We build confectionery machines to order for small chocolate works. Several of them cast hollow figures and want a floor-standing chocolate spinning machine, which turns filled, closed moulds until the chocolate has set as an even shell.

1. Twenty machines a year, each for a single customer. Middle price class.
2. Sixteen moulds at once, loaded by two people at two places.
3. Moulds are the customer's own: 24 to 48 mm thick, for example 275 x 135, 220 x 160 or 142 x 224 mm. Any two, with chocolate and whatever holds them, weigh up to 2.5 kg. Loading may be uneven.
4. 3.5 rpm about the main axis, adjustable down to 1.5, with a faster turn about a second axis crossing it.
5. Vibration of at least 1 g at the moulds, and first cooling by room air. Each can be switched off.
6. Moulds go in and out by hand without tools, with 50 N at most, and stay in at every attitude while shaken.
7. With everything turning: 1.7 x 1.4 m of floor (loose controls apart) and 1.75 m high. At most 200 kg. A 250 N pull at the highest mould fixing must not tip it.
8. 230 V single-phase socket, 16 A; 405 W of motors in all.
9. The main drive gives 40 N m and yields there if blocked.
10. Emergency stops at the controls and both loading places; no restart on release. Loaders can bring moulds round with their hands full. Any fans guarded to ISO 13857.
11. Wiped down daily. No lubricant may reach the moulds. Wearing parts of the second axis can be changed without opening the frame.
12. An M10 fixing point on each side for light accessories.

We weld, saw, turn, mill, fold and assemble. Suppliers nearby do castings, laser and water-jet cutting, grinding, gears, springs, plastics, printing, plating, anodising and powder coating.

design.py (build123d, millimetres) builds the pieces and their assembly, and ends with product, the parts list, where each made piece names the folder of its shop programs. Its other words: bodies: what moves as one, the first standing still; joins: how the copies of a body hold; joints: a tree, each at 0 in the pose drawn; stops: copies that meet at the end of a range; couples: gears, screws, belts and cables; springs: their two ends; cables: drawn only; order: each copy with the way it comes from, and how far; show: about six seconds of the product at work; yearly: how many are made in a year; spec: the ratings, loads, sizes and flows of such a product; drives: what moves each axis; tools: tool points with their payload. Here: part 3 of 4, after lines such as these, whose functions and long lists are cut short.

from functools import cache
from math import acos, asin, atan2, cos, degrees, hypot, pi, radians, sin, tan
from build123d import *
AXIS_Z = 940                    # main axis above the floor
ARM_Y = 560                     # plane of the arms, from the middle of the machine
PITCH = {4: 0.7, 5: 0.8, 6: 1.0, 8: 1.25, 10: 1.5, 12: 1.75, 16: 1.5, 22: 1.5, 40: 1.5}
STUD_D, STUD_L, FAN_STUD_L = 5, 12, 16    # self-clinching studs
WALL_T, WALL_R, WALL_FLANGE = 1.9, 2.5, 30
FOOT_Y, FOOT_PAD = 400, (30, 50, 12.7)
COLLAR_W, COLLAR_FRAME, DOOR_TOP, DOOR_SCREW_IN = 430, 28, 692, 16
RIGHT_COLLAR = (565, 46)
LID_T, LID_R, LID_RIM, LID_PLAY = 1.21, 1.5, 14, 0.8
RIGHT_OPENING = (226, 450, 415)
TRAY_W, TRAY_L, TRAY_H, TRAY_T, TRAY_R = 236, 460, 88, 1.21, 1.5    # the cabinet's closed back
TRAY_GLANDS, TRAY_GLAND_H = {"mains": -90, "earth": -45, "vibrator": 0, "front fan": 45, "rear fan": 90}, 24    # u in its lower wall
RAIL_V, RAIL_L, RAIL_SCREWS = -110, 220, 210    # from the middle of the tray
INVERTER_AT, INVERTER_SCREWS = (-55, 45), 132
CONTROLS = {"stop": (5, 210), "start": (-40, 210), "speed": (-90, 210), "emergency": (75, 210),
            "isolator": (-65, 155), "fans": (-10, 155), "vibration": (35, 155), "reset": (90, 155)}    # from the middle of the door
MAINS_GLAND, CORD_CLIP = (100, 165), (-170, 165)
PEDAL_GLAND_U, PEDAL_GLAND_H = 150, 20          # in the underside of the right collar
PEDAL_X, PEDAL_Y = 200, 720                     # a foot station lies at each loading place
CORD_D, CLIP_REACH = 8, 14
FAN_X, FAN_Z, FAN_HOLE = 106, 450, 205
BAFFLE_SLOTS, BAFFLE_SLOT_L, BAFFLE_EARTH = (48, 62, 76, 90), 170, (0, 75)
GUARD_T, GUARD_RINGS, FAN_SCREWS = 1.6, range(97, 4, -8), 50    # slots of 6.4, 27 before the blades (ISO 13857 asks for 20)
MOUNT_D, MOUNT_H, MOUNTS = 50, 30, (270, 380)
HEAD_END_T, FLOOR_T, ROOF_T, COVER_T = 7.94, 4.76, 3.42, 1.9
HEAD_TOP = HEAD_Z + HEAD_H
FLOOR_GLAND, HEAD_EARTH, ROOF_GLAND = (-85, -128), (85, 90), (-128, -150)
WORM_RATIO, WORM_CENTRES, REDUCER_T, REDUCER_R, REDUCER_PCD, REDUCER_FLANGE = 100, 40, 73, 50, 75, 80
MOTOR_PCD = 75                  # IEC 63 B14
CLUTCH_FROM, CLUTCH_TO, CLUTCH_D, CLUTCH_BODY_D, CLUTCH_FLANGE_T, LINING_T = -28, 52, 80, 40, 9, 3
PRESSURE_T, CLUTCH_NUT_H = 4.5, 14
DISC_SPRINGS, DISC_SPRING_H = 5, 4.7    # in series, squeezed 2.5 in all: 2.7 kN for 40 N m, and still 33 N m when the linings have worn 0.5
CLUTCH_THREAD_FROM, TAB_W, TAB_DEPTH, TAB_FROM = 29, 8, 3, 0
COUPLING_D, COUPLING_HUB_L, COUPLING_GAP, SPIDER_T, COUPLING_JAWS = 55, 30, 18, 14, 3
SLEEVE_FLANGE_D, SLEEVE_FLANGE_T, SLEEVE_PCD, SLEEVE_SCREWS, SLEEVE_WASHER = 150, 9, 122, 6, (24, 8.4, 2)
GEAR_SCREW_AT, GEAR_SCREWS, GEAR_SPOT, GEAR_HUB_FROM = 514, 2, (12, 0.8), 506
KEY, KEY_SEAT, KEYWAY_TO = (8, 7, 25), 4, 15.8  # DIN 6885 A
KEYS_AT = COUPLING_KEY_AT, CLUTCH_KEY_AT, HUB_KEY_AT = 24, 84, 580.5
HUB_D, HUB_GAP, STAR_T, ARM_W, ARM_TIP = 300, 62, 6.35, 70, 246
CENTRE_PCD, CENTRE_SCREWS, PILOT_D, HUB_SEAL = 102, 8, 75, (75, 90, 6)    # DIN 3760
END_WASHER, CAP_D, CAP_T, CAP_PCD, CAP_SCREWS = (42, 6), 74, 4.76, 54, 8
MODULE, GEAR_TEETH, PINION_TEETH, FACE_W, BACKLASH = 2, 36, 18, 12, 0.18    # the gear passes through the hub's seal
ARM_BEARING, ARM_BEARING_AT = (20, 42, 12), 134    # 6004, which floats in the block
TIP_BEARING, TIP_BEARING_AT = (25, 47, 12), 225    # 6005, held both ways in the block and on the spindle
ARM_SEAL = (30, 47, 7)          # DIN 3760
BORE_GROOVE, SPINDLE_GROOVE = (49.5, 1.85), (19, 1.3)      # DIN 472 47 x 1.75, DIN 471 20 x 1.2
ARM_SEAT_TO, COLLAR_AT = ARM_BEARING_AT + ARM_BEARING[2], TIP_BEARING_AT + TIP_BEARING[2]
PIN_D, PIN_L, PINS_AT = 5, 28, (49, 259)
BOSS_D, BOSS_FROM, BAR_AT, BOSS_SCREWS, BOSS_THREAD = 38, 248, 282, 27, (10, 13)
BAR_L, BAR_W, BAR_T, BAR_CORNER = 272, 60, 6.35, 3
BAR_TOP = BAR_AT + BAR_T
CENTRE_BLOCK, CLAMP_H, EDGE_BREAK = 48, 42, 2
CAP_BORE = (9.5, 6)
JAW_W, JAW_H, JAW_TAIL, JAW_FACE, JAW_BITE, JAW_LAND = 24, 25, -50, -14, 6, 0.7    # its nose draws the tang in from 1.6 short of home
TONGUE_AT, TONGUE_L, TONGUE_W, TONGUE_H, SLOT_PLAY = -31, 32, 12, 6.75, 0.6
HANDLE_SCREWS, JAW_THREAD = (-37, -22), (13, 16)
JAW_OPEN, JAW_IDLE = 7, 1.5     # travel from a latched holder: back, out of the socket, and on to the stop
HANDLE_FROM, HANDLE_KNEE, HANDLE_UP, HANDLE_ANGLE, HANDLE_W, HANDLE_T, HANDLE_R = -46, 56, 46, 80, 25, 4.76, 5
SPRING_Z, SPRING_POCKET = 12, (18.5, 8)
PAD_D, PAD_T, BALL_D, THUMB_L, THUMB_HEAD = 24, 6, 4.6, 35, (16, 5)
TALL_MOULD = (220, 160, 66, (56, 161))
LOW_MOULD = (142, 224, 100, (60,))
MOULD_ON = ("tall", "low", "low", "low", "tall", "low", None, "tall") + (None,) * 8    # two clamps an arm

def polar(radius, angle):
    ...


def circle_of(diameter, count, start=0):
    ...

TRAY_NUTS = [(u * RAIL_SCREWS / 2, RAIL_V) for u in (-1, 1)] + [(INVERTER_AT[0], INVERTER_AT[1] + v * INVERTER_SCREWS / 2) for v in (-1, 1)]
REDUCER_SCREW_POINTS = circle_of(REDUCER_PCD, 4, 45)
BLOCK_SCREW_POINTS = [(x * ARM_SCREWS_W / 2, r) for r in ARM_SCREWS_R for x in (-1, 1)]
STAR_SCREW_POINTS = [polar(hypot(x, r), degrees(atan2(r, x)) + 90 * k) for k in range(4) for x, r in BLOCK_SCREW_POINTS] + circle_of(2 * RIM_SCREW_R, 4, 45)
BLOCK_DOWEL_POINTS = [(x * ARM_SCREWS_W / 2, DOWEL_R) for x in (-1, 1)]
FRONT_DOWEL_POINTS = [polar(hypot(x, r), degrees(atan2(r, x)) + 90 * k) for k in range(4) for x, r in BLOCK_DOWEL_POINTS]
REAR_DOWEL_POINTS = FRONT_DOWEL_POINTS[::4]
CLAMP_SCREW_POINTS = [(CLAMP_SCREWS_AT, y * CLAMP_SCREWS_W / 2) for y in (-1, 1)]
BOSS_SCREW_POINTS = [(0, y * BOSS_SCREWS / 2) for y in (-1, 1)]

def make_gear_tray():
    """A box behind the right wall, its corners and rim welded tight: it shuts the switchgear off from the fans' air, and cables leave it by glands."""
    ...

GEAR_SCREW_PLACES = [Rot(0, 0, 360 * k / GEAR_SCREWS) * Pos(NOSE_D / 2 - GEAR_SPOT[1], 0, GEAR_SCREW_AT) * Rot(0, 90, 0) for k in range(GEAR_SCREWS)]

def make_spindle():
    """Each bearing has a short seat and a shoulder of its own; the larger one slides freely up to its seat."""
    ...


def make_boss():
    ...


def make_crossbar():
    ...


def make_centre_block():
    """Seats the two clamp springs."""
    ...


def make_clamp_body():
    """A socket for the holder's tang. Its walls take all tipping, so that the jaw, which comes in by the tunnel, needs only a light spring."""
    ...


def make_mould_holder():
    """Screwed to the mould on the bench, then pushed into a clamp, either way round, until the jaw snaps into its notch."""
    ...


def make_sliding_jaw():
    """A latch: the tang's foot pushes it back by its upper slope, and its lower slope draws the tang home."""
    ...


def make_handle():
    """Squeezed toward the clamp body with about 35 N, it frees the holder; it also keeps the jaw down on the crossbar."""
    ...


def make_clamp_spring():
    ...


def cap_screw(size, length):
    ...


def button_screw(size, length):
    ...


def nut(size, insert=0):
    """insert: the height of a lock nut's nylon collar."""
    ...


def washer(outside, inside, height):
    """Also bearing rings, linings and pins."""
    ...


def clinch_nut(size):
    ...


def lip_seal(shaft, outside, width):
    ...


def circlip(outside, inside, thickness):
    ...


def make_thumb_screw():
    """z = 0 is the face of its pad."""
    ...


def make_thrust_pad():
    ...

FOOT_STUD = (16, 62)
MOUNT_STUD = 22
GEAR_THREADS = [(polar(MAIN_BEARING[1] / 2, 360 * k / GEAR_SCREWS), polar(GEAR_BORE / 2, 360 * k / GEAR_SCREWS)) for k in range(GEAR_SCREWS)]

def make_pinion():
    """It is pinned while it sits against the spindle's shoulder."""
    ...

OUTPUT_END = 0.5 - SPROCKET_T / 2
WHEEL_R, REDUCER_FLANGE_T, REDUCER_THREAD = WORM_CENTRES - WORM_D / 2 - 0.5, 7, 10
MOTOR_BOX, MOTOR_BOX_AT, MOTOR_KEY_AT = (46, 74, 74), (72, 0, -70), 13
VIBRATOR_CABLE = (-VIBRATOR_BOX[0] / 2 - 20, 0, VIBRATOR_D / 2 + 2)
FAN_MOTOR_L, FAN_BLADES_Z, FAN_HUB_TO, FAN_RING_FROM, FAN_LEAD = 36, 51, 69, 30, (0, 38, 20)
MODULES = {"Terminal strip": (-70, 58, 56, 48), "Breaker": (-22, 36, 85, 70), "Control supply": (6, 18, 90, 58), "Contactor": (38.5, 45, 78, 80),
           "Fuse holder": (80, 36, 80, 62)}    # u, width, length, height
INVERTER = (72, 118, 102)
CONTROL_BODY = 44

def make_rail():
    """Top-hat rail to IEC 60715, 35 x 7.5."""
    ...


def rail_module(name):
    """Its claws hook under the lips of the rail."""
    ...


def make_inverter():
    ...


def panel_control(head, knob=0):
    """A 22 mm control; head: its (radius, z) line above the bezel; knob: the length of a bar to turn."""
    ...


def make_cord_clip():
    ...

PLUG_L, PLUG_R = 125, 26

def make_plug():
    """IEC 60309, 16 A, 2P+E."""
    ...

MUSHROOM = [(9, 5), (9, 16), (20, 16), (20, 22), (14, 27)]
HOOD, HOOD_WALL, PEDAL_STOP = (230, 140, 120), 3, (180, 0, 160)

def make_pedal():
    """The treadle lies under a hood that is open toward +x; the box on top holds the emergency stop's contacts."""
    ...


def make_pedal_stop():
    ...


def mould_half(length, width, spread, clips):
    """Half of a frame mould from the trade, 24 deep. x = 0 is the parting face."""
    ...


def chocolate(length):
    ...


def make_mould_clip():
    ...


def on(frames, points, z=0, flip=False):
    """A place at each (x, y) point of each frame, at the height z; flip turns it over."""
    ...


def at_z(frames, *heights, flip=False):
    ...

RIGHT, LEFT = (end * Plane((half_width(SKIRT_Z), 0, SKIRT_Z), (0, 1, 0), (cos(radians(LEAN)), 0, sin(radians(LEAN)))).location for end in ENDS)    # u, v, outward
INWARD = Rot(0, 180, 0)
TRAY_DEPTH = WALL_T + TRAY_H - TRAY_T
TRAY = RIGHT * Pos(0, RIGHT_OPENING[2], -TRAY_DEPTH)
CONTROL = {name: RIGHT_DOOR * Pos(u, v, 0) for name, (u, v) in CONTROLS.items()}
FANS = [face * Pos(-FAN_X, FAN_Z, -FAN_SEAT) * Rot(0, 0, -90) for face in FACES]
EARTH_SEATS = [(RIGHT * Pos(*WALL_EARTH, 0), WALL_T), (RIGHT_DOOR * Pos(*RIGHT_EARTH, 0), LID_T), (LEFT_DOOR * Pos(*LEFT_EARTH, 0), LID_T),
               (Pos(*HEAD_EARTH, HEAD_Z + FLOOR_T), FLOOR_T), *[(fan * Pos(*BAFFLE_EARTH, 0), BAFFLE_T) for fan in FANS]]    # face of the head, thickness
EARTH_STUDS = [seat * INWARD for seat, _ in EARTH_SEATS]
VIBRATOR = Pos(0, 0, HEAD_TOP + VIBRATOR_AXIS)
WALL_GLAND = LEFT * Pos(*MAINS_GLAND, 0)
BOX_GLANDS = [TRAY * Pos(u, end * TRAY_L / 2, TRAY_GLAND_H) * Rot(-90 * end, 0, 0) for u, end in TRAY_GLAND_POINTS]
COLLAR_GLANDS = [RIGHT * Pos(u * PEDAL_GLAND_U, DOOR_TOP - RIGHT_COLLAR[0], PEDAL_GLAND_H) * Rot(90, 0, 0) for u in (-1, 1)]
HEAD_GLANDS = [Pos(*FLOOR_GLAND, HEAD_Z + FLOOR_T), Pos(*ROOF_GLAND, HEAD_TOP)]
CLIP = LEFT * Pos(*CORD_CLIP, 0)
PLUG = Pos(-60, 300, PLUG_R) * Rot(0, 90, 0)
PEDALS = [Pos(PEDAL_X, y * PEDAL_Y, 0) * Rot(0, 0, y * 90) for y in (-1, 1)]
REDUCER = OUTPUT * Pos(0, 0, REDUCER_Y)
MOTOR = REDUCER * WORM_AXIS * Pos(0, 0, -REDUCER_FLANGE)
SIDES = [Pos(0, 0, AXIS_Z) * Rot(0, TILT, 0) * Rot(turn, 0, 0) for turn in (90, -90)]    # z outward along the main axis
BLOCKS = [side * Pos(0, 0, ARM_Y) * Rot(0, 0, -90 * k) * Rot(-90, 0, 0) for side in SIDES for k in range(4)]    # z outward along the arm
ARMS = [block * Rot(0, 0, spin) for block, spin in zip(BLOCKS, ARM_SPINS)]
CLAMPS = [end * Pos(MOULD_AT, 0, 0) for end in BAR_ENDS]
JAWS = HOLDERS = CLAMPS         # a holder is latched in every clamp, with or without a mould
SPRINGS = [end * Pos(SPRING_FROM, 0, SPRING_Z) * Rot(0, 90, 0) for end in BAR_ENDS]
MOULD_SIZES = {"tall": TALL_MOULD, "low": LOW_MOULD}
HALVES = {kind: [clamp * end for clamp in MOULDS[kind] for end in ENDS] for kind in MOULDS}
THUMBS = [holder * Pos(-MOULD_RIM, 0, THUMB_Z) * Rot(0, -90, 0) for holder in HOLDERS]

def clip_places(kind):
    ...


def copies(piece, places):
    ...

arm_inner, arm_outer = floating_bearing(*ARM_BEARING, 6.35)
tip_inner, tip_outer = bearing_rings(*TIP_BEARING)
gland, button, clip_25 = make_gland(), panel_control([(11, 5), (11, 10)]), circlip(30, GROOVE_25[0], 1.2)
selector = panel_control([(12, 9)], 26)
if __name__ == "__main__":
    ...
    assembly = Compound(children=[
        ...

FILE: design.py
        *copies(arm_inner, at_z(ARMS, ARM_BEARING_AT)),  # Arm bearing inner
        *copies(tip_outer, at_z(BLOCKS, TIP_BEARING_AT)),  # Tip bearing outer
        *copies(tip_inner, at_z(ARMS, TIP_BEARING_AT)),  # Tip bearing inner
        *copies(circlip(BORE_GROOVE[0], 41, 1.75), at_z(BLOCKS, COLLAR_AT)),  # Bore circlip
        *copies(lip_seal(*ARM_SEAL), at_z(BLOCKS, ARM_TIP - ARM_SEAL[2])),  # Arm seal
        *copies(make_spindle(), ARMS),  # Spindle
        *copies(circlip(24.2, SPINDLE_GROOVE[0], 1.2), at_z(ARMS, ARM_BEARING_AT - 1.2)),  # Spindle circlip
        *copies(clip_25, at_z(ARMS, TIP_BEARING_AT - 1.2)),  # Tip circlip
        *copies(make_pinion(), ARMS),  # Pinion
        *copies(washer(PIN_D, 3, PIN_L), [arm * Pos(-PIN_L / 2, 0, at) * Rot(0, 90, 0) for arm in ARMS for at in PINS_AT]),  # Spring pin
        *copies(make_boss(), ARMS),  # Boss
        *copies(make_crossbar(), at_z(ARMS, BAR_AT)),  # Crossbar
        *copies(make_centre_block(), at_z(ARMS, BAR_TOP)),  # Centre block
        *copies(cap_screw(5, 50), on(ARMS, BOSS_SCREW_POINTS, BAR_TOP + CLAMP_H - CAP_BORE[1])),  # Boss screw
        *copies(make_clamp_body(), CLAMPS),  # Clamp body
        *copies(cap_screw(5, 16), on(CLAMPS, CLAMP_SCREW_POINTS, -BAR_T, flip=True)),  # Clamp screw
        *copies(make_sliding_jaw(), JAWS),  # Sliding jaw
        *copies(make_handle(), [jaw * Pos(HANDLE_FROM, 0, -TONGUE_H - HANDLE_T) for jaw in JAWS]),  # Handle
        *copies(button_screw(5, 16), on(JAWS, [(x, 0) for x in HANDLE_SCREWS], -TONGUE_H - HANDLE_T, flip=True)),  # Handle screw
        *copies(make_clamp_spring(), SPRINGS),  # Clamp spring

        *copies(make_mould_holder(), HOLDERS),  # Mould holder
        *copies(make_thumb_screw(), THUMBS),  # Thumb screw
        *copies(make_thrust_pad(), THUMBS),  # Thrust pad
        *copies(mould_half(*TALL_MOULD), HALVES["tall"]),  # Tall mould half
        *copies(mould_half(*LOW_MOULD), HALVES["low"]),  # Low mould half
        *copies(chocolate(TALL_MOULD[0]), on(HALVES["tall"], [(0, TALL_MOULD[2] / 2)])),  # Tall figure
        *copies(chocolate(LOW_MOULD[0]), on(HALVES["low"], [(0, LOW_MOULD[2] / 2)])),  # Low figure
        *copies(make_mould_clip(), clip_places("tall") + clip_places("low")),  # Mould clip

        TRAY * Pos(0, 0, -TRAY_T) * make_gear_tray(),  # Gear tray-1
        *copies(clinch_nut(4), on([TRAY], TRAY_NUTS, -TRAY_T, flip=True)),  # Gear tray nut
        TRAY * Pos(0, RAIL_V, 0) * make_rail(),  # Rail-1
        *copies(button_screw(4, 8), on([TRAY], TRAY_NUTS[:2], 1) + on([TRAY], TRAY_NUTS[2:], 3)),  # Gear tray screw
        TRAY * Pos(MODULES["Terminal strip"][0], RAIL_V, 0) * rail_module("Terminal strip"),  # Terminal strip-1
        TRAY * Pos(MODULES["Breaker"][0], RAIL_V, 0) * rail_module("Breaker"),  # Breaker-1
        TRAY * Pos(MODULES["Control supply"][0], RAIL_V, 0) * rail_module("Control supply"),  # Control supply-1
        TRAY * Pos(MODULES["Contactor"][0], RAIL_V, 0) * rail_module("Contactor"),  # Contactor-1
        TRAY * Pos(MODULES["Fuse holder"][0], RAIL_V, 0) * rail_module("Fuse holder"),  # Fuse holder-1
        TRAY * Pos(*INVERTER_AT, 0) * make_inverter(),  # Inverter-1
        CONTROL["stop"] * button,  # Stop button-1
        CONTROL["start"] * button,  # Start button-1
        CONTROL["reset"] * button,  # Reset button-1
        CONTROL["speed"] * panel_control([(10, 5), (9, 20)]),  # Speed knob-1
        CONTROL["emergency"] * panel_control(MUSHROOM),  # Emergency stop-1
        CONTROL["isolator"] * panel_control([(24, 5), (24, 12)], 44),  # Isolator-1
        *copies(selector, [CONTROL["fans"], CONTROL["vibration"]]),  # Selector
        *copies(washer(29, 22, 7), at_z(CONTROL.values(), -LID_T, flip=True)),  # Ring nut
        *copies(washer(STUD_D, 0, STUD_L), EARTH_STUDS),  # Earth stud
        *copies(nut(5, 1.5), [place * Pos(0, 0, thickness) for place, (_, thickness) in zip(EARTH_STUDS, EARTH_SEATS)]),  # Earth nut
        WALL_GLAND * gland,  # Wall gland-1
        *copies(gland, HEAD_GLANDS),  # Head gland
        *copies(nut(16), at_z([WALL_GLAND], -WALL_T, flip=True) + at_z(HEAD_GLANDS[1:], -ROOF_T, flip=True)),  # Gland nut
        *copies(gland, BOX_GLANDS + COLLAR_GLANDS),  # Cabinet gland
        *copies(nut(16), at_z(BOX_GLANDS, -TRAY_T, flip=True) + at_z(COLLAR_GLANDS, -WALL_T, flip=True)),  # Cabinet nut
        CLIP * make_cord_clip(),  # Cord clip-1
        CLIP * Pos(0, 0, 2) * button_screw(5, 8),  # Clip screw-1
        CLIP * Pos(0, 0, -WALL_T) * INWARD * clinch_nut(5),  # Clip nut-1
        PLUG * make_plug(),  # Plug-1
        *copies(make_pedal(), PEDALS),  # Pedal
        *copies(make_pedal_stop(), [pedal * Pos(PEDAL_STOP) for pedal in PEDALS]),  # Pedal stop
    ])


# ---------------------------------------------------------------- Product

BLUE, ALUMINIUM, STAINLESS = "#10208c paint", "#a9aca8 anodised aluminium", "stainless steel"
S235, DC01, C45, AL6061, AL5052 = "mild steel S235", "steel DC01", "steel C45", "aluminium 6061-T6", "aluminium 5052-H32"
SS303, SS304, SS420 = "stainless steel 303", "stainless steel 304", "stainless steel 420"


def made(name, material, finish, **more):
    return {name: {"folder": name.lower().replace(" ", "_"), "material": material, "finish": finish, **more}}


def bought(name, what, finish=None, grams=None, **more):
    return {name: {"bought": what, **({"finish": finish} if finish else {}), **({"grams": grams} if grams else {}), **more}}


def thread(size, start, end, male=False):
    return {"male": male, "d": size, "pitch": PITCH[size], "from": list(start), "to": list(end)}


def tapped_at(size, points, start, end):
    return [thread(size, (x, y, start), (x, y, end)) for x, y in points]


CONTROL_THREAD = [thread(22, (0, 0, 0), (0, 0, -14), True)]
WORM_UNIT = "worm reducer size 40, ratio 100, IEC 63 B14 input"
MOTOR_UNIT = "induction motor IEC 63 B14, 4 poles, 230 V three-phase 180 W, with thermal contact"
VIBRATOR_UNIT = "vibration motor 230 V 165 W, 2900 rpm, 1200 N"
FAN_UNIT = "axial fan 200 mm in wall ring, 230 V 30 W, shaded-pole motor"
PEDAL_UNIT = "hooded foot switch with latching emergency stop, 24 V 3 A"
MOULD_UNITS = {"tall": "polycarbonate double frame mould for two tall figures", "low": "polycarbonate double frame mould for two low figures"}

pieces = {
    **made("Cross tube", S235, BLUE), **made("Side tube", S235, BLUE), **made("Foot pad", S235, BLUE, threads=tapped_at(12, [(0, 0)], 0, FOOT_PAD[2])),
    **made("End wall", S235, BLUE), **made("Base sheet", DC01, BLUE), **made("Chain guard", DC01, BLUE),
    **made("Left wall", S235, BLUE), **made("Right wall", S235, BLUE), **made("Deck", S235, BLUE), **made("Side boss", S235, BLUE),
    **made("Left collar", S235, BLUE), **made("Right collar", S235, BLUE), **made("Left door", SS304, STAINLESS), **made("Right door", SS304, STAINLESS),
    **made("Gear tray", DC01, BLUE), **made("Fan baffle", DC01, "black paint"),
    **made("Head end", S235, BLUE), **made("Head floor", S235, BLUE), **made("Head roof", S235, BLUE), **made("Head rib", S235, BLUE), **made("Hanger", S235, BLUE),
    **made("Head post", S235, BLUE), **made("Head cover", AL5052, BLUE),
    **made("Sleeve", S235, BLUE), **made("Sleeve flange", S235, BLUE), **made("Half shaft", C45, "blackened steel"),
    **made("Clutch hub", C45, "blackened steel", threads=[thread(CLUTCH_BODY_D, (0, 0, CLUTCH_TO), (0, 0, CLUTCH_THREAD_FROM), True)]), **made("Pressure plate", S235, "blackened steel"),
    **made("Centre flange", C45, "#5c5a52 nickel"), **made("End cap", S235, "#5c5a52 nickel"), **made("End washer", SS303, STAINLESS),
    **made("Front plate", AL6061, ALUMINIUM), **made("Rear plate", AL6061, ALUMINIUM), **made("Rim segment", AL6061, ALUMINIUM), **made("Arm block", AL6061, ALUMINIUM),
    **made("Spindle", SS420, STAINLESS), **made("Boss", SS303, STAINLESS), **made("Crossbar", SS304, STAINLESS),
    **made("Centre block", AL6061, "aluminium"), **made("Clamp body", AL6061, "aluminium"), **made("Sliding jaw", AL6061, "aluminium"), **made("Handle", SS304, STAINLESS),
    **made("Mould holder", AL6061, "aluminium"), **made("Clamp spring", SS304, STAINLESS),

    **bought("Foot", "levelling foot 60, M12 x 45", STAINLESS, 140, threads=[thread(12, (0, 0, FOOT_STUD[0]), (0, 0, FOOT_STUD[1]), True)]),
    **bought("Foot nut", "ISO4032 M12"), **bought("Door screw", "ISO7380 M5x10"), **bought("Door nut", "CLINCH M5"), **bought("Mount nut", "ISO7040 M10"),
    **bought("Tube plug", "ribbed plug for square tube 38.1", "black plastic", 8, material="LDPE"),
    **bought("Door gasket", "self-adhesive closed-cell EPDM foam gasket 24 x 3", "black rubber", 20, material="foam"), **bought("Door spacer", "washer 5.3 x 10 x 2", STAINLESS),
    **bought("Rubber mount", "rubber-metal buffer 50 x 30, 45 Shore A, with two steel studs M10", "black rubber", 150,
             threads=[thread(10, (0, 0, 0), (0, 0, -MOUNT_STUD), True), thread(10, (0, 0, MOUNT_H), (0, 0, MOUNT_H + MOUNT_STUD), True)]),
    **bought("Fan stud", "STUD M5x16", BLUE), **bought("Fan nut", "ISO7040 M5"), **bought("Fan screw", "ISO4762 M4x8"),
    **bought("Fan guard", "wire finger guard 200", "black paint", 210),
    **bought("Fan stator", FAN_UNIT, "black paint", 950, threads=tapped_at(4, circle_of(FAN_SCREWS, 2), 0, 10)),
    **bought("Fan rotor", FAN_UNIT, "aluminium", 220), **bought("Impeller", FAN_UNIT, "#3c3c26 plastic", 80),
    **bought("Cover screw", "ISO7380 M4x8"), **bought("Vibrator bolt", "ISO4762 M8x30"), **bought("Vibrator nut", "ISO7040 M8"),
    **bought("Vibrator housing", VIBRATOR_UNIT, BLUE, 3500), **bought("Vibrator rotor", VIBRATOR_UNIT, "steel", 1700),
    **bought("Motor stator", MOTOR_UNIT, BLUE, 3100, threads=tapped_at(5, circle_of(MOTOR_PCD, 4, 45), 0, -10)), **bought("Motor rotor", MOTOR_UNIT, "steel", 1100),
    **bought("Motor key", "parallel key DIN 6885 A 4x4x16", "steel"), **bought("Motor bolt", "ISO4017 M5x16"),
    **bought("Reducer housing", WORM_UNIT, BLUE, 1300, threads=tapped_at(6, REDUCER_SCREW_POINTS, -REDUCER_T / 2, REDUCER_THREAD - REDUCER_T / 2)),
    **bought("Worm", WORM_UNIT, "steel", 400), **bought("Worm wheel", WORM_UNIT, "bronze", 850, threads=tapped_at(6, [(0, 0)], OUTPUT_END, OUTPUT_END + 16)),
    **bought("Reducer washer", "ISO7089 M6"), **bought("Reducer screw", "ISO4762 M6x16"), **bought("Output key", "parallel key DIN 6885 A 6x6x18", "steel"),
    **bought("Small sprocket", "sprocket 06B-1, 15 teeth, bore 18 with keyway", "steel", 130),

    **bought("Sprocket washer", "washer 6.4 x 25 x 2", "zinc steel"), **bought("Sprocket screw", "ISO4762 M6x16"),
    **bought("Chain", "roller chain 06B-1, 82 links", "blackened steel", 320), **bought("Big sprocket", "plate sprocket 06B-1, 60 teeth, bore 44, faces ground", "steel", 990),
    **bought("Lining", "friction lining 80 x 44 x 3", "#5a4a38 plastic", 20), **bought("Disc spring", "disc spring DIN 2093 C 80, free height 5.2", "blackened steel", 65),
    **bought("Clutch nut", "self-locking shaft nut M40x1.5, size GUK 8", "steel", 130, threads=tapped_at(40, [(0, 0)], 0, CLUTCH_NUT_H)),
    **bought("Clutch bush", "sintered bronze bush 40 x 44 x 10", "bronze", 18), **bought("Clutch key", "parallel key DIN 6885 A 8x7x25", "steel"),
    **bought("Clutch circlip", "circlip DIN 471 25x1.2", "blackened steel"),
    **bought("Coupling hub", "aluminium hub of a jaw coupling size 24, bore 25 with keyway", "aluminium", 167,
             threads=[thread(5, (COUPLING_D / 2, 0, COUPLING_KEY_AT), (KEYWAY_TO, 0, COUPLING_KEY_AT))]),
    **bought("Spider", "polyurethane spider size 24, 98 Shore A, 60 N m", "red plastic", 16), **bought("Set screw", "ISO4026 M5x10"),
    **bought("Sleeve screw", "ISO4762 M8x20"), **bought("Sleeve washer", "washer 8.4 x 24 x 2", "zinc steel"), **bought("Gear screw", "ISO7380 M6x16"),
    **bought("Sleeve circlip", "circlip DIN 472 62x2", "blackened steel"),
    **bought("Main bearing inner", "ball bearing 6206-2RS", "steel", 65), **bought("Main bearing outer", "ball bearing 6206-2RS", "steel", 135),
    **bought("Main circlip", "circlip DIN 471 30x1.5", "blackened steel"), **bought("Shaft key", "parallel key DIN 6885 A 8x7x25", "steel"),
    **bought("Bevel gear", "bevel gear module 2, 36 teeth, C45", "steel", 570, threads=[thread(6, (*a, ARM_Y - GEAR_SCREW_AT), (*b, ARM_Y - GEAR_SCREW_AT)) for a, b in GEAR_THREADS]),
    **bought("Pinion", "bevel pinion module 2, 18 teeth, C45", "steel", 118),
    **bought("Hub seal", "shaft seal DIN 3760 75x90x6", "black rubber", 20, material="rubber NBR"), **bought("Arm seal", "shaft seal DIN 3760 30x47x7", "black rubber", 10, material="rubber NBR"),
    **bought("Front dowel", "ISO2338 5x10"), **bought("Rear dowel", "ISO2338 5x10"), **bought("Shim", "pack of shim rings DIN 988 17 x 24, 1 thick", "steel"),
    **bought("Port plug", "screw plug DIN 908 M16x1.5 with sealing coat", STAINLESS, 22, threads=[thread(16, (0, 0, 0), (0, 0, -12), True)]),
    **bought("End bolt", "ISO4017 M10x30", STAINLESS), **bought("Cap screw", "ISO4762 M5x16", "blackened steel"), **bought("Centre screw", "ISO7380 M8x16", STAINLESS),
    **bought("Front screw", "ISO10642 M6x16", STAINLESS), **bought("Rear screw", "ISO10642 M6x16", STAINLESS),
    **bought("Arm bearing outer", "ball bearing 6004-2RS", "steel", 44), **bought("Arm bearing inner", "ball bearing 6004-2RS", "steel", 25),
    **bought("Tip bearing outer", "BEARING 6005"), **bought("Tip bearing inner", "BEARING 6005"), **bought("Tip circlip", "circlip DIN 471 25x1.2", "blackened steel"),
    **bought("Bore circlip", "circlip DIN 472 47x1.75", "blackened steel"), **bought("Spindle circlip", "circlip DIN 471 20x1.2", "blackened steel"),
    **bought("Spring pin", "spring pin ISO 8752 5x28", STAINLESS),
    **bought("Boss screw", "ISO4762 M5x50", STAINLESS), **bought("Clamp screw", "ISO4762 M5x16", STAINLESS), **bought("Handle screw", "ISO7380 M5x16", STAINLESS),
    **bought("Thumb screw", "knurled thumb screw M6 x 35 with ball end and locking patch", STAINLESS, 16, threads=[thread(6, (0, 0, PAD_T + 1), (0, 0, PAD_T + 1 + THUMB_L), True)]),
    **bought("Thrust pad", "snap-on swivel pad 24 for a ball end", "light grey plastic", 3, material="acetal (POM)"),
    **bought("Tall mould half", MOULD_UNITS["tall"], "clear", material="PC"), **bought("Low mould half", MOULD_UNITS["low"], "clear", material="PC"),
    **bought("Tall figure", "chocolate charge", "#4a3a3c plastic", 80, prop=True), **bought("Low figure", "chocolate charge", "#4a3a3c plastic", 50, prop=True),
    **bought("Mould clip", "stainless mould clip 34", STAINLESS, 8, flexible=True),
    **bought("Gear tray screw", "ISO7380 M4x8"), **bought("Rail", "top-hat rail 35 x 7.5, 220 long", "zinc steel", 70),
    **bought("Gear tray nut", "CLINCH M4"), **bought("Clip nut", "CLINCH M5"),
    **bought("Terminal strip", "rail terminal strip 2.5 mm2, 500 V 24 A: 7 double-deck and 3 four-wire earth terminals", "grey plastic", 90),
    **bought("Breaker", "circuit breaker 2-pole C6, 230 V 6 A", "white plastic", 220),
    **bought("Control supply", "rail power supply 230 V to 24 V, 15 W, short-circuit proof", "dark grey plastic", 80),
    **bought("Contactor", "contactor 3-pole 230 V 9 A with holding contact, coil 24 V 4 W", "light grey plastic", 320),
    **bought("Fuse holder", "double fuse holder 230 V with slow fuses of 1 A and 2 A", "white plastic", 110),
    **bought("Inverter", "frequency inverter 230 V single-phase, 0.37 kW rating, 2.4 A", "dark grey plastic", 700),
    **bought("Stop button", "push button 22 mm, break contact, 230 V 3 A", "red plastic", 25, threads=CONTROL_THREAD),
    **bought("Start button", "push button 22 mm, make contact, 230 V 3 A", "green plastic", 25, threads=CONTROL_THREAD),
    **bought("Reset button", "push button 22 mm, make contact, 230 V 3 A", "blue plastic", 25, threads=CONTROL_THREAD),
    **bought("Speed knob", "potentiometer 22 mm, 10 kohm", "black plastic", 30, threads=CONTROL_THREAD),
    **bought("Emergency stop", "emergency stop switch 22 mm, latching, 230 V 3 A", "red plastic", 45, threads=CONTROL_THREAD),
    **bought("Isolator", "lockable main switch 22 mm, 2-pole, 230 V 16 A", "yellow plastic", 90, threads=CONTROL_THREAD),
    **bought("Selector", "selector switch 22 mm, 230 V 3 A", "black plastic", 30, threads=CONTROL_THREAD),
    **bought("Ring nut", "ring nut M22x1.5", "black plastic", 3, threads=tapped_at(22, [(0, 0)], 0, 7)),
    **bought("Earth stud", "STUD M5x12"), **bought("Earth nut", "ISO7040 M5"),    # the studs in the stainless doors are the hardened kind
    **bought("Wall gland", "GLAND M16", "dark grey plastic"), **bought("Gland nut", "ISO4035 M16x1.5"), **bought("Head gland", "GLAND M16", "#10208c plastic"),
    **bought("Cabinet gland", "GLAND M16", "dark grey plastic"), **bought("Cabinet nut", "ISO4035 M16x1.5"),
    **bought("Cord clip", "cable clip 8", "grey plastic", 3), **bought("Clip screw", "ISO7380 M5x8"),
    **bought("Plug", "mains plug IEC 60309, 230 V 16 A", "blue plastic", 130),
    **bought("Pedal", PEDAL_UNIT, "yellow plastic", 900), **bought("Pedal stop", PEDAL_UNIT, "red plastic", 45),
}


def named(name, count, group=0):
    """The copies of a piece in one of several like groups."""
    return [f"{name}-{group * count + k + 1}" for k in range(count)]


def one(name, index=0):
    return f"{name}-{index + 1}"


def point(frame, x=0, y=0, z=0):
    return [round(v, 3) for v in (frame * Pos(x, y, z)).position]


def way(frame, x=0, y=0, z=1):
    return [round(v, 6) for v in (frame * Pos(x, y, z)).position - frame.position]


ARM_NAMES = [f"{side} arm {k + 1}" for side in ("front", "rear") for k in range(4)]
JAW_NAMES = [f"jaw {k + 1}" for k in range(len(CLAMPS))]
FAN_NAMES = ["front fan", "rear fan"]


def spring_of(clamp):
    return one("Clamp spring", clamp)


def mould_of(clamp):
    """The halves, figures and clips of the mould in a clamp."""
    kind = MOULD_ON[clamp]
    if not kind:
        return [], [], []
    index, clips = MOULD_ON[:clamp].count(kind), 2 * len(MOULD_SIZES[kind][3])
    first = index * clips + (len(clip_places("tall")) if kind == "low" else 0)
    return named(f"{kind.title()} mould half", 2, index), named(f"{kind.title()} figure", 2, index), [one("Mould clip", first + k) for k in range(clips)]


def holder_of(clamp):
    return [one(name, clamp) for name in ("Mould holder", "Thumb screw", "Thrust pad")]


def jaw_of(clamp):
    return [one("Sliding jaw", clamp), one("Handle", clamp), *named("Handle screw", 2, clamp)]


def all_of(group, counts):
    return [copy for name, count in counts.items() for copy in named(name, count, group)]


ARM_PARTS = {"Spindle": 1, "Arm bearing inner": 1, "Tip bearing inner": 1, "Spindle circlip": 1, "Tip circlip": 1, "Pinion": 1, "Spring pin": 2, "Boss": 1, "Crossbar": 1,
             "Centre block": 1, "Boss screw": 2, "Clamp body": 2, "Clamp screw": 4}
CLUTCH_PARTS = {"Clutch hub": 1, "Clutch bush": 1, "Big sprocket": 1, "Lining": 2, "Pressure plate": 1, "Disc spring": DISC_SPRINGS, "Clutch nut": 1, "Clutch key": 1,
                "Clutch circlip": 1, "Spider": 1}
ROTOR_PARTS = {"Half shaft": 1, "Main bearing inner": 2, "Main circlip": 2, "Shaft key": 2, "Coupling hub": 1, "Set screw": 1, "Rear plate": 1, "Hub seal": 1, "Port plug": 1,
               "Centre flange": 1, "Shim": 1, "End cap": 1, "Cap screw": CAP_SCREWS, "End washer": 1, "End bolt": 1, "Front plate": 1, "Centre screw": CENTRE_SCREWS,
               "Rim segment": 4, "Front screw": len(STAR_SCREW_POINTS), "Rear screw": len(STAR_SCREW_POINTS), "Front dowel": len(FRONT_DOWEL_POINTS),
               "Rear dowel": len(REAR_DOWEL_POINTS), "Arm block": 4, "Arm bearing outer": 4, "Tip bearing outer": 4, "Bore circlip": 4, "Arm seal": 4}

bodies = {
    "frame": ["End wall-1"],
    "rotors": all_of(0, ROTOR_PARTS) + all_of(1, ROTOR_PARTS) + all_of(0, CLUTCH_PARTS),
    **{name: all_of(k, ARM_PARTS) + [copy for c in (2 * k, 2 * k + 1) for copy in (spring_of(c), *holder_of(c), *sum(mould_of(c), []))] for k, name in enumerate(ARM_NAMES)},
    **{name: jaw_of(k) for k, name in enumerate(JAW_NAMES)},
    "reducer output": ["Worm wheel-1", "Output key-1", "Small sprocket-1", "Sprocket washer-1", "Sprocket screw-1"],
    "motor shaft": ["Motor rotor-1", "Motor key-1", "Worm-1"],
    "vibrator": ["Vibrator rotor-1"],
    **{name: [one("Fan rotor", k), one("Impeller", k)] for k, name in enumerate(FAN_NAMES)},
}

EARTHED = ["Right wall-1", "Right door-1", "Left door-1", "Head floor-1", "Fan baffle-1", "Fan baffle-2"]
STAR_SEATS = [[one("Arm block", 4 * side + -arm % 4) for arm in range(4) for _ in BLOCK_SCREW_POINTS] + [one("Rim segment", 4 * side + (k - 1) % 4) for k in range(4)] for side in (0, 1)]
FRONT_DOWEL_BLOCKS, REAR_DOWEL_BLOCKS = [-arm % 4 for arm in range(4) for _ in BLOCK_DOWEL_POINTS], [2, 0]
LOCKED = {"End bolt": ("Half shaft", 2, 1), "Cap screw": ("Centre flange", 2, CAP_SCREWS), "Set screw": ("Coupling hub", 2, 1),
          "Centre screw": ("Centre flange", 2, CENTRE_SCREWS), "Gear screw": ("Bevel gear", 2, GEAR_SCREWS), "Sleeve screw": ("Head end", 2, SLEEVE_SCREWS),
          "Boss screw": ("Boss", 8, 2), "Clamp screw": ("Clamp body", 16, 2), "Handle screw": ("Sliding jaw", 16, 2), "Sprocket screw": ("Worm wheel", 1, 1),
          "Reducer screw": ("Reducer housing", 1, 4), "Motor bolt": ("Motor stator", 1, 4), "Fan screw": ("Fan stator", 2, 2)}    # tapped piece, its copies, screws in each

# Pedestal and head are MIG welded; the sleeves' flanges too, with a fillet of 7 all round.
# The hubs' plates, blocks and rim segments go together with food-grade sealing compound, which holds nothing; neither it nor the gears' NSF H1 grease is listed
joins = [
    *[[one("Cross tube", a), one("Side tube", b), "weld"] for a in (0, 1) for b in (0, 1)],
    *[[one("Foot pad", k), one("Side tube", k // 2), "weld"] for k in range(4)],
    *[[one("Cross tube", k), "Base sheet-1", "weld"] for k in (0, 1)], *[[one("Chain guard", k), "Deck-1", "weld"] for k in (0, 1)],
    *[[one("End wall", k), other, "weld"] for k in (0, 1) for other in (one("Cross tube", k), "Left wall-1", "Right wall-1", "Deck-1")],
    ["Left wall-1", "Deck-1", "weld"], ["Right wall-1", "Deck-1", "weld"], ["Left collar-1", "Left wall-1", "weld"], ["Right collar-1", "Right wall-1", "weld"],
    ["Gear tray-1", "Right wall-1", "weld"], ["Side boss-1", "Left wall-1", "weld"], ["Side boss-2", "Right wall-1", "weld"],
    *[[one("Head end", k), other, "weld"] for k in (0, 1) for other in ("Head floor-1", "Head roof-1")], ["Hanger-1", "Head floor-1", "weld"],
    *[[one("Head rib", k), other, "weld"] for k in range(4) for other in ("Head floor-1" if k < 2 else "Head roof-1", *named("Head end", 2))],
    *[[one("Head post", k), other, "weld"] for k in range(4) for other in (one("Head end", k // 2), "Head floor-1", "Head roof-1")],
    *[[one("Sleeve", k), one("Sleeve flange", k), "weld"] for k in (0, 1)],
    *[[one("Tube plug", k), one("Side tube", k // 2), "press"] for k in range(4)], ["Door gasket-1", "Right collar-1", "glue"],
    *[[one("Fan stud", k), one("End wall", k // 4), "press"] for k in range(8)],
    *[[one("Earth stud", k), sheet, "press"] for k, sheet in enumerate(EARTHED)],
    *[[copy, sheet, "press"] for sheet, nuts in (("Left collar-1", named("Door nut", 6)), ("Right collar-1", named("Door nut", 6, 1)), ("Left wall-1", ["Clip nut-1"]),
                                                 ("Gear tray-1", named("Gear tray nut", 4))) for copy in nuts],
    *[[one("Main bearing inner", k), one("Half shaft", k // 2), "press"] for k in range(4)],
    *[[one(inner, k), one("Spindle", k), "press"] for inner in ("Arm bearing inner", "Tip bearing inner") for k in range(8)],
    *[[dowel, one("Arm block", 4 * side + block), "press"] for name, blocks in (("Front dowel", FRONT_DOWEL_BLOCKS), ("Rear dowel", REAR_DOWEL_BLOCKS))
      for side in (0, 1) for dowel, block in zip(named(name, len(blocks), side), blocks)],
    *[[one("Sleeve circlip", k), one("Sleeve", k), "snap"] for k in (0, 1)], ["Clutch circlip-1", "Half shaft-1", "snap"],
    *[[one("Thrust pad", k), one("Thumb screw", k), "snap"] for k in range(len(HOLDERS))],
    *[[one("Main circlip", k), one("Half shaft", k // 2), "snap"] for k in range(4)],
    *[[one(clip, k), one(seat, k), "snap"] for clip, seat in (("Spindle circlip", "Spindle"), ("Tip circlip", "Spindle"), ("Bore circlip", "Arm block")) for k in range(8)],
    *[[one("Hub seal", k), one("Rear plate", k), "press"] for k in (0, 1)],
    *[[one("Arm seal", k), one("Arm block", k), "press"] for k in range(8)],
    *[[one("Spring pin", k), one("Spindle", k // 2), "press"] for k in range(16)],
    *[[clip, half, "clamp"] for c in range(len(CLAMPS)) for clip in mould_of(c)[2] for half in mould_of(c)[0]],
    *[[one(name), "Rail-1", "snap"] for name in MODULES],
    *[[screw, one(seat, k), "glue"] for name, (seat, count, each) in LOCKED.items() for k in range(count) for screw in named(name, each, k)],
    *[[screw, seat, "glue"] for name in ("Front screw", "Rear screw") for side in (0, 1) for screw, seat in zip(named(name, len(STAR_SCREW_POINTS), side), STAR_SEATS[side])],
    *[[one("Cover screw", k), one("Head end", (k // 2 + k // 4) % 2), "glue"] for k in range(8)],
]

GEARING = GEAR_TEETH / PINION_TEETH
joints = [
    {"name": "rotors", "type": "hinge", "on": "frame", "moves": "rotors", "at": [0, 0, AXIS_Z], "axis": [0, 1, 0]},
    *[{"name": name, "type": "hinge", "on": "rotors", "moves": name, "at": point(arm, z=TIP_BEARING_AT), "axis": way(arm)} for name, arm in zip(ARM_NAMES, ARMS)],
    *[{"name": name, "type": "slide", "on": ARM_NAMES[k // 2], "moves": name, "at": point(JAWS[k], TONGUE_AT), "axis": way(JAWS[k], -1, 0, 0),
       "range": [0, JAW_OPEN]} for k, name in enumerate(JAW_NAMES)],
    {"name": "reducer output", "type": "hinge", "on": "frame", "moves": "reducer output", "at": point(REDUCER), "axis": [0, 1, 0]},
    {"name": "motor shaft", "type": "hinge", "on": "frame", "moves": "motor shaft", "at": point(MOTOR), "axis": way(MOTOR)},
    {"name": "vibrator", "type": "hinge", "on": "frame", "moves": "vibrator", "at": point(VIBRATOR), "axis": [0, 1, 0]},
    *[{"name": name, "type": "hinge", "on": "frame", "moves": name, "at": point(fan, z=FAN_MOTOR_L / 2), "axis": way(fan)} for name, fan in zip(FAN_NAMES, FANS)],
]

stops = [stop for k, name in enumerate(JAW_NAMES) for stop in (
    {"joint": name, "at": 0, "between": [one("Sliding jaw", k), holder_of(k)[0]]},
    {"joint": name, "at": JAW_OPEN, "between": [one("Sliding jaw", k), one("Crossbar", k // 2)]})]

couples = [
    *[{"follows": name, "drive": "rotors", "ratio": GEARING if k < 4 else -GEARING, "between": [one("Pinion", k), one("Bevel gear", k // 4)]} for k, name in enumerate(ARM_NAMES)],
    {"follows": "reducer output", "drive": "rotors", "between": ["Small sprocket-1", "Big sprocket-1"], "belt": "Chain-1"},
    {"follows": "motor shaft", "drive": "reducer output", "ratio": WORM_RATIO, "between": ["Worm-1", "Worm wheel-1"], "unit": True},
]

springs = [{"copy": spring_of(k), "from": [ARM_NAMES[k // 2], point(SPRINGS[k])], "to": [name, point(JAWS[k], JAW_TAIL + SPRING_POCKET[1], 0, SPRING_Z)]} for k, name in enumerate(JAW_NAMES)]


def cable(diameter, finish, *line):
    """A cable along straight runs, with bends of 3.3 diameters' radius at the corners."""
    line = [Vector(p) for p in line]
    through = [(line[0], line[1] - line[0])]
    for before, corner, after in zip(line, line[1:], line[2:]):
        come, go = (corner - before).normalized(), (after - corner).normalized()
        reach = max(3.3 * diameter * tan(radians(come.get_angle(go)) / 2), diameter)
        through += [(corner - come * reach, come), (corner + go * reach, go)]
    through.append((line[-1], line[-1] - line[-2]))
    return {"d": diameter, "finish": finish, "through": [["frame", [round(v, 2) for v in p], [round(v, 4) for v in d.normalized()]] for p, d in through]}


def within(frame, *line):
    return [point(frame, *p) for p in line]


def on_control(name, aside, depth=CONTROL_BODY):
    return point(CONTROL[name], aside, 0, -depth)


def door_link(first, second):
    """A wire between the backs of two controls."""
    return [on_control(first, 4), on_control(first, 4, CONTROL_BODY + 28), on_control(second, -4, CONTROL_BODY + 28), on_control(second, -4)]


def from_control(name, aside):
    """From the back of a control, under its neighbours and up against the door."""
    u = CONTROLS[name][0] + aside
    return [on_control(name, aside), *within(TRAY, (u, CONTROLS[name][1] + DOOR_V, BACK_LAYER), (u, RISE_V, BACK_LAYER), (u, RISE_V, DOOR_LAYER), (u, RISE_V - 40, DOOR_LAYER))]


def door_loop(u, face, height):
    """Down the door, round a loop that lets it be lifted off and laid down, and to a terminal."""
    return within(TRAY, (u, RAIL_V, DOOR_LAYER), (u, LOOP_V, DOOR_LAYER), (u, LOOP_V, LOOP_LAYER), (u, DROP_V, LOOP_LAYER), (u, DROP_V, height), (u, face, height))


def face_of(module, end, aside, height):
    """A terminal on the upper (1) or lower (-1) face of a rail module; the control terminals lie on its narrow top tier."""
    u, _, length, top = MODULES[module]
    return u + aside, RAIL_V + end * (length / 2 if height < 0.7 * top else 22), height


def to_door(name, aside, module, terminal_aside, height):
    return from_control(name, aside) + door_loop(*face_of(module, 1, terminal_aside, height))


def jumper(first, second, v):
    """A wire between two terminals, which crosses over at v."""
    return within(TRAY, first, (first[0], v, first[2]), (second[0], v, second[2]), second)


def from_strip(aside, v, gland):
    """From the lower face of the terminal strip, across at v, and out by a gland."""
    return jumper(face_of("Terminal strip", -1, aside, 10), (TRAY_GLANDS[gland], OUT_V, TRAY_GLAND_H), v)


def earth_out(k):
    """Five earth wires share one gland, which has an insert with five holes."""
    across, up = polar(2.7, 72 * k)
    u, height = TRAY_GLANDS["earth"] + across, TRAY_GLAND_H + up
    return within(TRAY, (u, STRIP_LOW, height), (u, OUT_V - 5 * up, height))


def to_stud(k, before):
    return within(EARTH_STUDS[k], (0, 0, STUD_L + before), (0, 0, STUD_L))


def pedal_lead(k, aside, *bends):
    """From the strip up the tray's side, out under the door and along the floor. The station can be moved half a metre."""
    side, level = 2 * k - 1, TRAY_DEPTH + PEDAL_GLAND_H
    inside = within(TRAY, face_of("Terminal strip", -1, aside, 10), *bends, (side * 107, -204, 10), (side * 107, -204, level), (side * PEDAL_GLAND_U, -204, level))
    return [*inside, point(COLLAR_GLANDS[k], z=70), (400, side * PEDAL_GLAND_U, 3), (470, side * 480, 3), (PEDAL_X, side * 540, 3), *within(PEDALS[k], (-50, 0, 16), (0, 0, 16))]


INVERTER_LOW, INVERTER_HIGH = (INVERTER_AT[1] + end * INVERTER[1] / 2 for end in (-1, 1))
DOOR_V, STRIP_LOW = DOOR_TOP - RIGHT_COLLAR[0] / 2 - RIGHT_OPENING[2], RAIL_V - MODULES["Terminal strip"][2] / 2
DOOR_LAYER, LOOP_LAYER, BACK_LAYER = 122, 93, 78            # wires in the cabinet: heights above the tray,
RISE_V, DROP_V, LOOP_V, OUT_V = 120, -42, -245, -295        # and places along it
CORD_V = CORD_CLIP[1] + CLIP_REACH
GREY, BLACK, RED, EARTH = "grey plastic", "black rubber", "red plastic", "green plastic"

# Supply: 230 V single phase, 6 A at most, from the plug by a cord of 3 x 1 mm2 to the terminal strip, then isolator and breaker.
#   The breaker feeds the contactor's input and, ahead of the contactor, the 24 V supply. The contactor's output feeds all drives.
# Stop circuit, 24 V 0.2 A: from the 24 V supply by the strip through the emergency stops of both foot stations and of the door, through Reset
#   to the contactor's coil, and back to the supply. The holding contact bridges Reset, so nothing restarts when a stop is released.
# Motor, 3 x 230 V 1.1 A: from the inverter (2.4 A) by a screened cable of 4 x 0.75 mm2, with two more cores for its thermal contact.
# Inverter's inputs, its own 10 V and 24 V 20 mA: Start and Stop (three-wire run command), speed knob, thermal contact, and both pedals in series, which jog
#   the stopped rotors only while both are held. Its mains stay on meanwhile. The worm holds the rotors through the torque limiter: no brake, no encoder.
# Fans, 230 V 0.2 A each, fuse 1 A, and vibrator, 230 V 0.8 A, fuse 2 A: from the contactor's output through a selector and the fuse, and on by 3 x 0.75 mm2.
# Foot stations: 5 x 0.75 mm2 each, for stop contact, pedal contact and earth.
# Earth: from the terminal strip by a wire each to the studs in the pedestal, both doors, the head and both fan baffles.
cables = [
    cable(CORD_D, BLACK, point(PLUG), (-180, 300, PLUG_R), (-180, 380, 4), (200, 380, 4), (200, 460, 4), (-230, 460, 4), (-230, 330, 4), (-330, 295, 4), *within(LEFT, (-290, CORD_V, 6),
          (-130, CORD_V, 6), (-50, 85, 42), (70, 75, 55), (MAINS_GLAND[0], 110, 85), (*MAINS_GLAND, 75), (*MAINS_GLAND, -70)), (0, -95, 125),
          *within(TRAY, (TRAY_GLANDS["mains"], OUT_V - 10, TRAY_GLAND_H), (TRAY_GLANDS["mains"], STRIP_LOW, TRAY_GLAND_H))),
    cable(4, GREY, *to_door("isolator", -4, "Terminal strip", -14, 26)),
    cable(4, GREY, *to_door("isolator", 4, "Breaker", 0, 40)),
    cable(4, GREY, *jumper(face_of("Breaker", -1, -8, 44), face_of("Contactor", -1, 0, 44), -176)),
    cable(3, GREY, *jumper(face_of("Breaker", -1, 4, 36), face_of("Control supply", -1, 0, 36), -168)),
    cable(3, RED, *jumper(face_of("Control supply", 1, 0, 12), face_of("Terminal strip", 1, 24, 12), -52)),
    *[cable(6, BLACK, *pedal_lead(k, aside, (MODULES["Terminal strip"][0] + aside, v, 10))) for k, (aside, v) in enumerate(((-26, -160), (-10, -204)))],
    cable(3, RED, *to_door("emergency", -4, "Terminal strip", 18, 26)),
    cable(3, RED, *door_link("emergency", "reset")),
    cable(3, RED, *to_door("reset", 4, "Contactor", 12, 66)),
    cable(3, RED, *jumper(face_of("Contactor", 1, -16, 66), face_of("Control supply", 1, 0, 32), -50)),
    cable(4, GREY, *jumper(face_of("Contactor", 1, -4, 20), (-30, INVERTER_LOW, 20), -34)),
    cable(3, RED, *from_control("stop", 4), *door_loop(-34, INVERTER_LOW, 60)),
    cable(3, RED, *door_link("start", "stop")),
    cable(4, RED, *from_control("start", -4), *door_loop(-44, INVERTER_LOW, 60)),
    cable(4, GREY, *from_control("speed", 0), *door_loop(-72, INVERTER_LOW, 60)),
    cable(3, RED, *within(TRAY, face_of("Terminal strip", 1, 8, 24), (MODULES["Terminal strip"][0] + 8, INVERTER_LOW, 24))),
    cable(CORD_D, GREY, *within(TRAY, (INVERTER_AT[0], INVERTER_HIGH, TRAY_GLAND_H), (INVERTER_AT[0], -OUT_V, TRAY_GLAND_H)), (70, 55, 716),
          point(MOTOR, MOTOR_BOX_AT[0] + 3, MOTOR_BOX[1] / 2 + 45, MOTOR_BOX_AT[2]), point(MOTOR, MOTOR_BOX_AT[0] + 3, MOTOR_BOX[1] / 2, MOTOR_BOX_AT[2])),
    cable(3, GREY, *to_door("fans", -4, "Contactor", 3, 44)),
    cable(3, GREY, *door_link("fans", "vibration")),
    cable(3, GREY, *to_door("fans", 0, "Fuse holder", -9, 34)),
    cable(3, GREY, *to_door("vibration", 4, "Fuse holder", 9, 34)),
    cable(3, GREY, *jumper(face_of("Fuse holder", -1, 0, 31), face_of("Terminal strip", -1, 6, 31), -174)),
    cable(7, "#10208c plastic", *from_strip(2, -188, "vibrator"), (120, -60, 150), (FLOOR_GLAND[0], -112, 400), (FLOOR_GLAND[0], -112, 600), (*FLOOR_GLAND, 680), (*FLOOR_GLAND, 900),
          (*ROOF_GLAND, 1010), (*ROOF_GLAND, HEAD_TOP + 45), (-150, -50, 1170), point(VIBRATOR, -115, *VIBRATOR_CABLE[1:]), point(VIBRATOR, *VIBRATOR_CABLE)),
    *[cable(5, BLACK, *from_strip(aside, v, name), *within(fan, (230, 140, FAN_LEAD[2]), (0, 140, FAN_LEAD[2]), FAN_LEAD)) for name, fan, aside, v in zip(FAN_NAMES, FANS, (12, 20), (-176, -166))],
    cable(3, EARTH, *earth_out(2), *to_stud(0, 45)),
    cable(3, EARTH, *to_stud(1, 20)[::-1], *door_loop(*face_of("Terminal strip", 1, -24, 26))),
    cable(3, EARTH, *earth_out(4), (150, -55, 105), (-230, -55, 105), *to_stud(2, 50)),
    cable(3, EARTH, *earth_out(0), (110, 20, 170), (*HEAD_EARTH, 520), *to_stud(3, 100)),
    *[cable(3, EARTH, *earth_out(3 - 2 * k), (100, 100 * k - 70, 130), point(fan, 200, BAFFLE_EARTH[1], -STUD_L - 15), *to_stud(4 + k, 15)) for k, fan in enumerate(FANS)],
]


def put(what, direction=None, travel=60, **more):
    return {"put": [what] if isinstance(what, str) else list(what), **({"from": list(direction), "travel": travel} if direction else {}), **more}


def group(name, steps, direction=None, travel=60, **more):
    return [{"group": name, "steps": steps}, put("@" + name, direction, travel, **more)]


def back(direction):
    return [-v for v in direction]


X, Y, Z = [1, 0, 0], [0, 1, 0], [0, 0, 1]


def earth_steps(k):
    along = way(EARTH_STUDS[k])
    return [put(one("Earth stud", k), back(along), 110), put(one("Earth nut", k), along, 70)]


def fan_steps(k):
    """Guard and fan come in through the left opening; the rear ones pass in front of the cabinet."""
    out = way(FANS[k])
    path = [[-15 * v for v in out], *([[-2 * FAN_X, 0, 0]] if k else []), [-95 * v for v in out], [-700, 0, 0]]
    return [put(one("Fan guard", k), path=path),
            *group(FAN_NAMES[k], [put(one("Fan baffle", k)), *earth_steps(4 + k), put([one(name, k) for name in ("Fan stator", "Fan rotor", "Impeller")], out, 110),
                                  put(named("Fan screw", 2, k), back(out), 20)], path=path),
            put(named("Fan nut", 4, k), path=path)]


def cabinet_gland_steps():
    """The tray's lower glands come in through the left opening, the upper one through the deck, and all nuts through the door."""
    places, lower = BOX_GLANDS + COLLAR_GLANDS, len(TRAY_GLANDS)
    return [put(named("Cabinet gland", lower), path=[way(places[0], z=12), way(RIGHT, z=-200), [0, 0, 300], [-600, 0, 0]]),
            put(one("Cabinet gland", lower), path=[way(places[lower], z=12), [-100, 0, 0], [0, 0, 200]]),
            put([one("Cabinet gland", lower + k) for k in (1, 2)], way(places[-1]), 20),
            *[put(one("Cabinet nut", k), path=[way(place, z=-40), way(RIGHT, z=180)]) for k, place in enumerate(places)]]


def from_side(along):
    """In through the head's open side, and then onto the front shaft."""
    return [[0, along, 0], [320, 0, 0]]


def coupling_steps(k, **way_in):
    across = way(SIDES[k], 1, 0, 0)
    return [put(one("Shaft key", 2 * k), across, 30), put(one("Coupling hub", k), **way_in), put(one("Set screw", k), across, 20)]


def sleeve_steps(k, *inner_end):
    """inner_end: what goes on the shaft before it enters the head."""
    out = way(SIDES[k])
    inner, outer = ([one("Main bearing inner", 2 * k + j), one("Main bearing outer", 2 * k + j)] for j in (0, 1))
    shaft = [put(one("Half shaft", k)), put(outer, out, 130), put(one("Main circlip", 2 * k + 1), out, 110)]
    return [*group(f"sleeve {k + 1}", [put(one("Sleeve", k)), put(one("Sleeve flange", k), back(out), 80), *group(f"shaft {k + 1}", shaft, out, 560),
                                       put(one("Sleeve circlip", k), out, 110), put(inner, back(out), 220), put(one("Main circlip", 2 * k), back(out), 200),
                                       put(one("Shaft key", 2 * k + 1), way(SIDES[k], 1, 0, 0), 30), *inner_end], out, 260),
            put(named("Sleeve washer", SLEEVE_SCREWS, k), out, 20), put(named("Sleeve screw", SLEEVE_SCREWS, k), out, 40)]


def cartridge_steps(k):
    out, side = way(ARMS[k]), k // 4
    tip, inner = ([one(f"{name} bearing {part}", k) for part in ("inner", "outer")] for name in ("Tip", "Arm"))
    spindle = [put(one("Spindle", k)), put(tip, back(out), 220), put(one("Tip circlip", k), back(out), 210), put(inner, back(out), 130), put(one("Spindle circlip", k), back(out), 110)]
    dowels = [dowel for dowel, block in zip(named("Front dowel", len(FRONT_DOWEL_BLOCKS), side), FRONT_DOWEL_BLOCKS) if block == k % 4]
    return group(f"cartridge {k + 1}", [put(one("Arm block", k)), put(dowels, way(SIDES[side]), 20), *group(f"spindle {k + 1}", spindle, out, 230), put(one("Bore circlip", k), out, 70),
                                        put(one("Arm seal", k), out, 70), put(one("Pinion", k), back(out), 40), put(one("Spring pin", 2 * k), way(ARMS[k], 1, 0, 0), 45)],
                 back(way(SIDES[side])), 80)


def hub_steps(k):
    """The hub is built and greased on the bench, on its front plate, and slid over the gear whole; it comes off the same way."""
    out, screws = way(SIDES[k]), len(STAR_SCREW_POINTS)
    rear = [put(one("Rear plate", k)), put([one("Hub seal", k), one("Port plug", k)], back(out), 20)]
    hub = [put(one("Front plate", k)), put(one("Centre flange", k), back(out), 20), put(named("Centre screw", CENTRE_SCREWS, k), out, 30),
           *[step for arm in range(4 * k, 4 * k + 4) for step in cartridge_steps(arm)], put(named("Rim segment", 4, k), back(out), 80), put(named("Front screw", screws, k), out, 30),
           put(named("Rear dowel", len(REAR_DOWEL_POINTS), k), back(out), 20), *group(f"rear plate {k + 1}", rear, back(out), 20), put(named("Rear screw", screws, k), back(out), 30)]
    return [put(one("Bevel gear", k), out, 120), *[put(copy, way(SIDES[k] * place), 30) for copy, place in zip(named("Gear screw", GEAR_SCREWS, k), GEAR_SCREW_PLACES)],
            *group(f"hub {k + 1}", hub, out, 110), put(one("Shim", k), out, 20), put(one("End cap", k), out, 20), put(named("Cap screw", CAP_SCREWS, k), out, 30),
            put(one("End washer", k), out, 20), put(one("End bolt", k), out, 40)]


def crossbar_steps(k):
    """Springs and jaws are squeezed onto the centre block, and dropped into the slots together."""
    out, clamps = way(ARMS[k]), (2 * k, 2 * k + 1)
    jaws = [put(one("Centre block", k)), *[put(copy, way(CLAMPS[c], 1, 0, 0), 30) for c in clamps for copy in (spring_of(c), one("Sliding jaw", c))]]
    bar = [put(one("Crossbar", k)), put(one("Boss", k), back(out), 20), *group(f"jaws {k + 1}", jaws, out, 30), put(named("Boss screw", 2, k), out, 60),
           put(named("Handle", 2, k), back(out), 80), put(named("Handle screw", 4, k), back(out), 25), put(named("Clamp body", 2, k), out, 70), put(named("Clamp screw", 4, k), back(out), 30)]
    return [*group(f"crossbar {k + 1}", bar, out, 70), put(one("Spring pin", 2 * k + 1), way(ARMS[k], 1, 0, 0), 45)]


def mould_steps(c):
    (halves, figures, clips), (holder, screw, pad) = mould_of(c), holder_of(c)
    across, up, half = way(CLAMPS[c], -1, 0, 0), way(CLAMPS[c]), len(clips) // 2
    mould = halves and [put(halves[0]), put(figures, across, 60), put(halves[1], across, 60), put(clips[:half], way(CLAMPS[c], 0, 1, 0), 25), put(clips[half:], way(CLAMPS[c], 0, -1, 0), 25)]
    return group(f"holder {c + 1}", [put(holder), put(screw, across, 25), put(pad, path=[[-10 * v for v in across], [40 * v for v in up]]), *(mould and group(f"mould {c + 1}", mould, up, 40))],
                 up, 70, aside={copy: [(JAW_OPEN - 0.5) * v for v in across] for copy in jaw_of(c)})


CONTROL_COPIES = ["Stop button-1", "Start button-1", "Speed knob-1", "Emergency stop-1", "Isolator-1", "Selector-1", "Selector-2", "Reset button-1"]
OUT_LEFT, OUT_RIGHT = way(LEFT), way(RIGHT)

head_steps = [
    put("Head floor-1"), put("Hanger-1", back(Z), 20), put(named("Head rib", 2), Z, 40), put("Head end-1", back(Y), 20), put("Head end-2", Y, 20),
    put(named("Head post", 4), Z, 290), put(named("Head rib", 2, 1), Z, 50), put("Head roof-1", Z, 20), *earth_steps(3), put("Head gland-1", path=[[0, 0, 50], [-200, 0, 0]]),
    put("Head gland-2", Z, 20), put("Gland nut-2", path=[[0, 0, -20], [-120, 0, 0]]),
    put(["Vibrator housing-1", "Vibrator rotor-1"], Z, 20), put(named("Vibrator bolt", 4), Z, 140), put(named("Vibrator nut", 4), path=[[0, 0, -45], [300, 0, 0]]),
    *group("gearmotor", [put(["Reducer housing-1", "Worm-1", "Worm wheel-1"]),
                         *group("motor", [put(["Motor stator-1", "Motor rotor-1"]), put("Motor key-1", X, 20)], back(Z), 40),
                         *[put(one("Motor bolt", k), path=[[0, 0, 17], [3 * v for v in way(MOTOR, x, y, 0)]]) for k, (x, y) in enumerate(circle_of(MOTOR_PCD, 4, 45))]], Y, 250),
    put(named("Reducer washer", 4), back(Y), 20), put(named("Reducer screw", 4), back(Y), 30), put("Output key-1", X, 15), put("Small sprocket-1", back(Y), 40),
    put("Sprocket washer-1", back(Y), 15), put("Sprocket screw-1", back(Y), 30),
    *sleeve_steps(0, put("Clutch key-1", way(SIDES[0], 1, 0, 0), 30)),
    *group("clutch", [put("Clutch hub-1"), *[put(copy, Y, 70) for copy in ("Clutch bush-1", "Lining-1", "Big sprocket-1", "Lining-2", "Pressure plate-1",
                                                                          *named("Disc spring", DISC_SPRINGS), "Clutch nut-1")]], path=from_side(120)),
    put("Clutch circlip-1", path=from_side(45)), *coupling_steps(0, path=from_side(45)), put("Spider-1", path=from_side(20)),
    *sleeve_steps(1, *coupling_steps(1, direction=back(Y))),
    put("Chain-1", in_place="wound"),
]
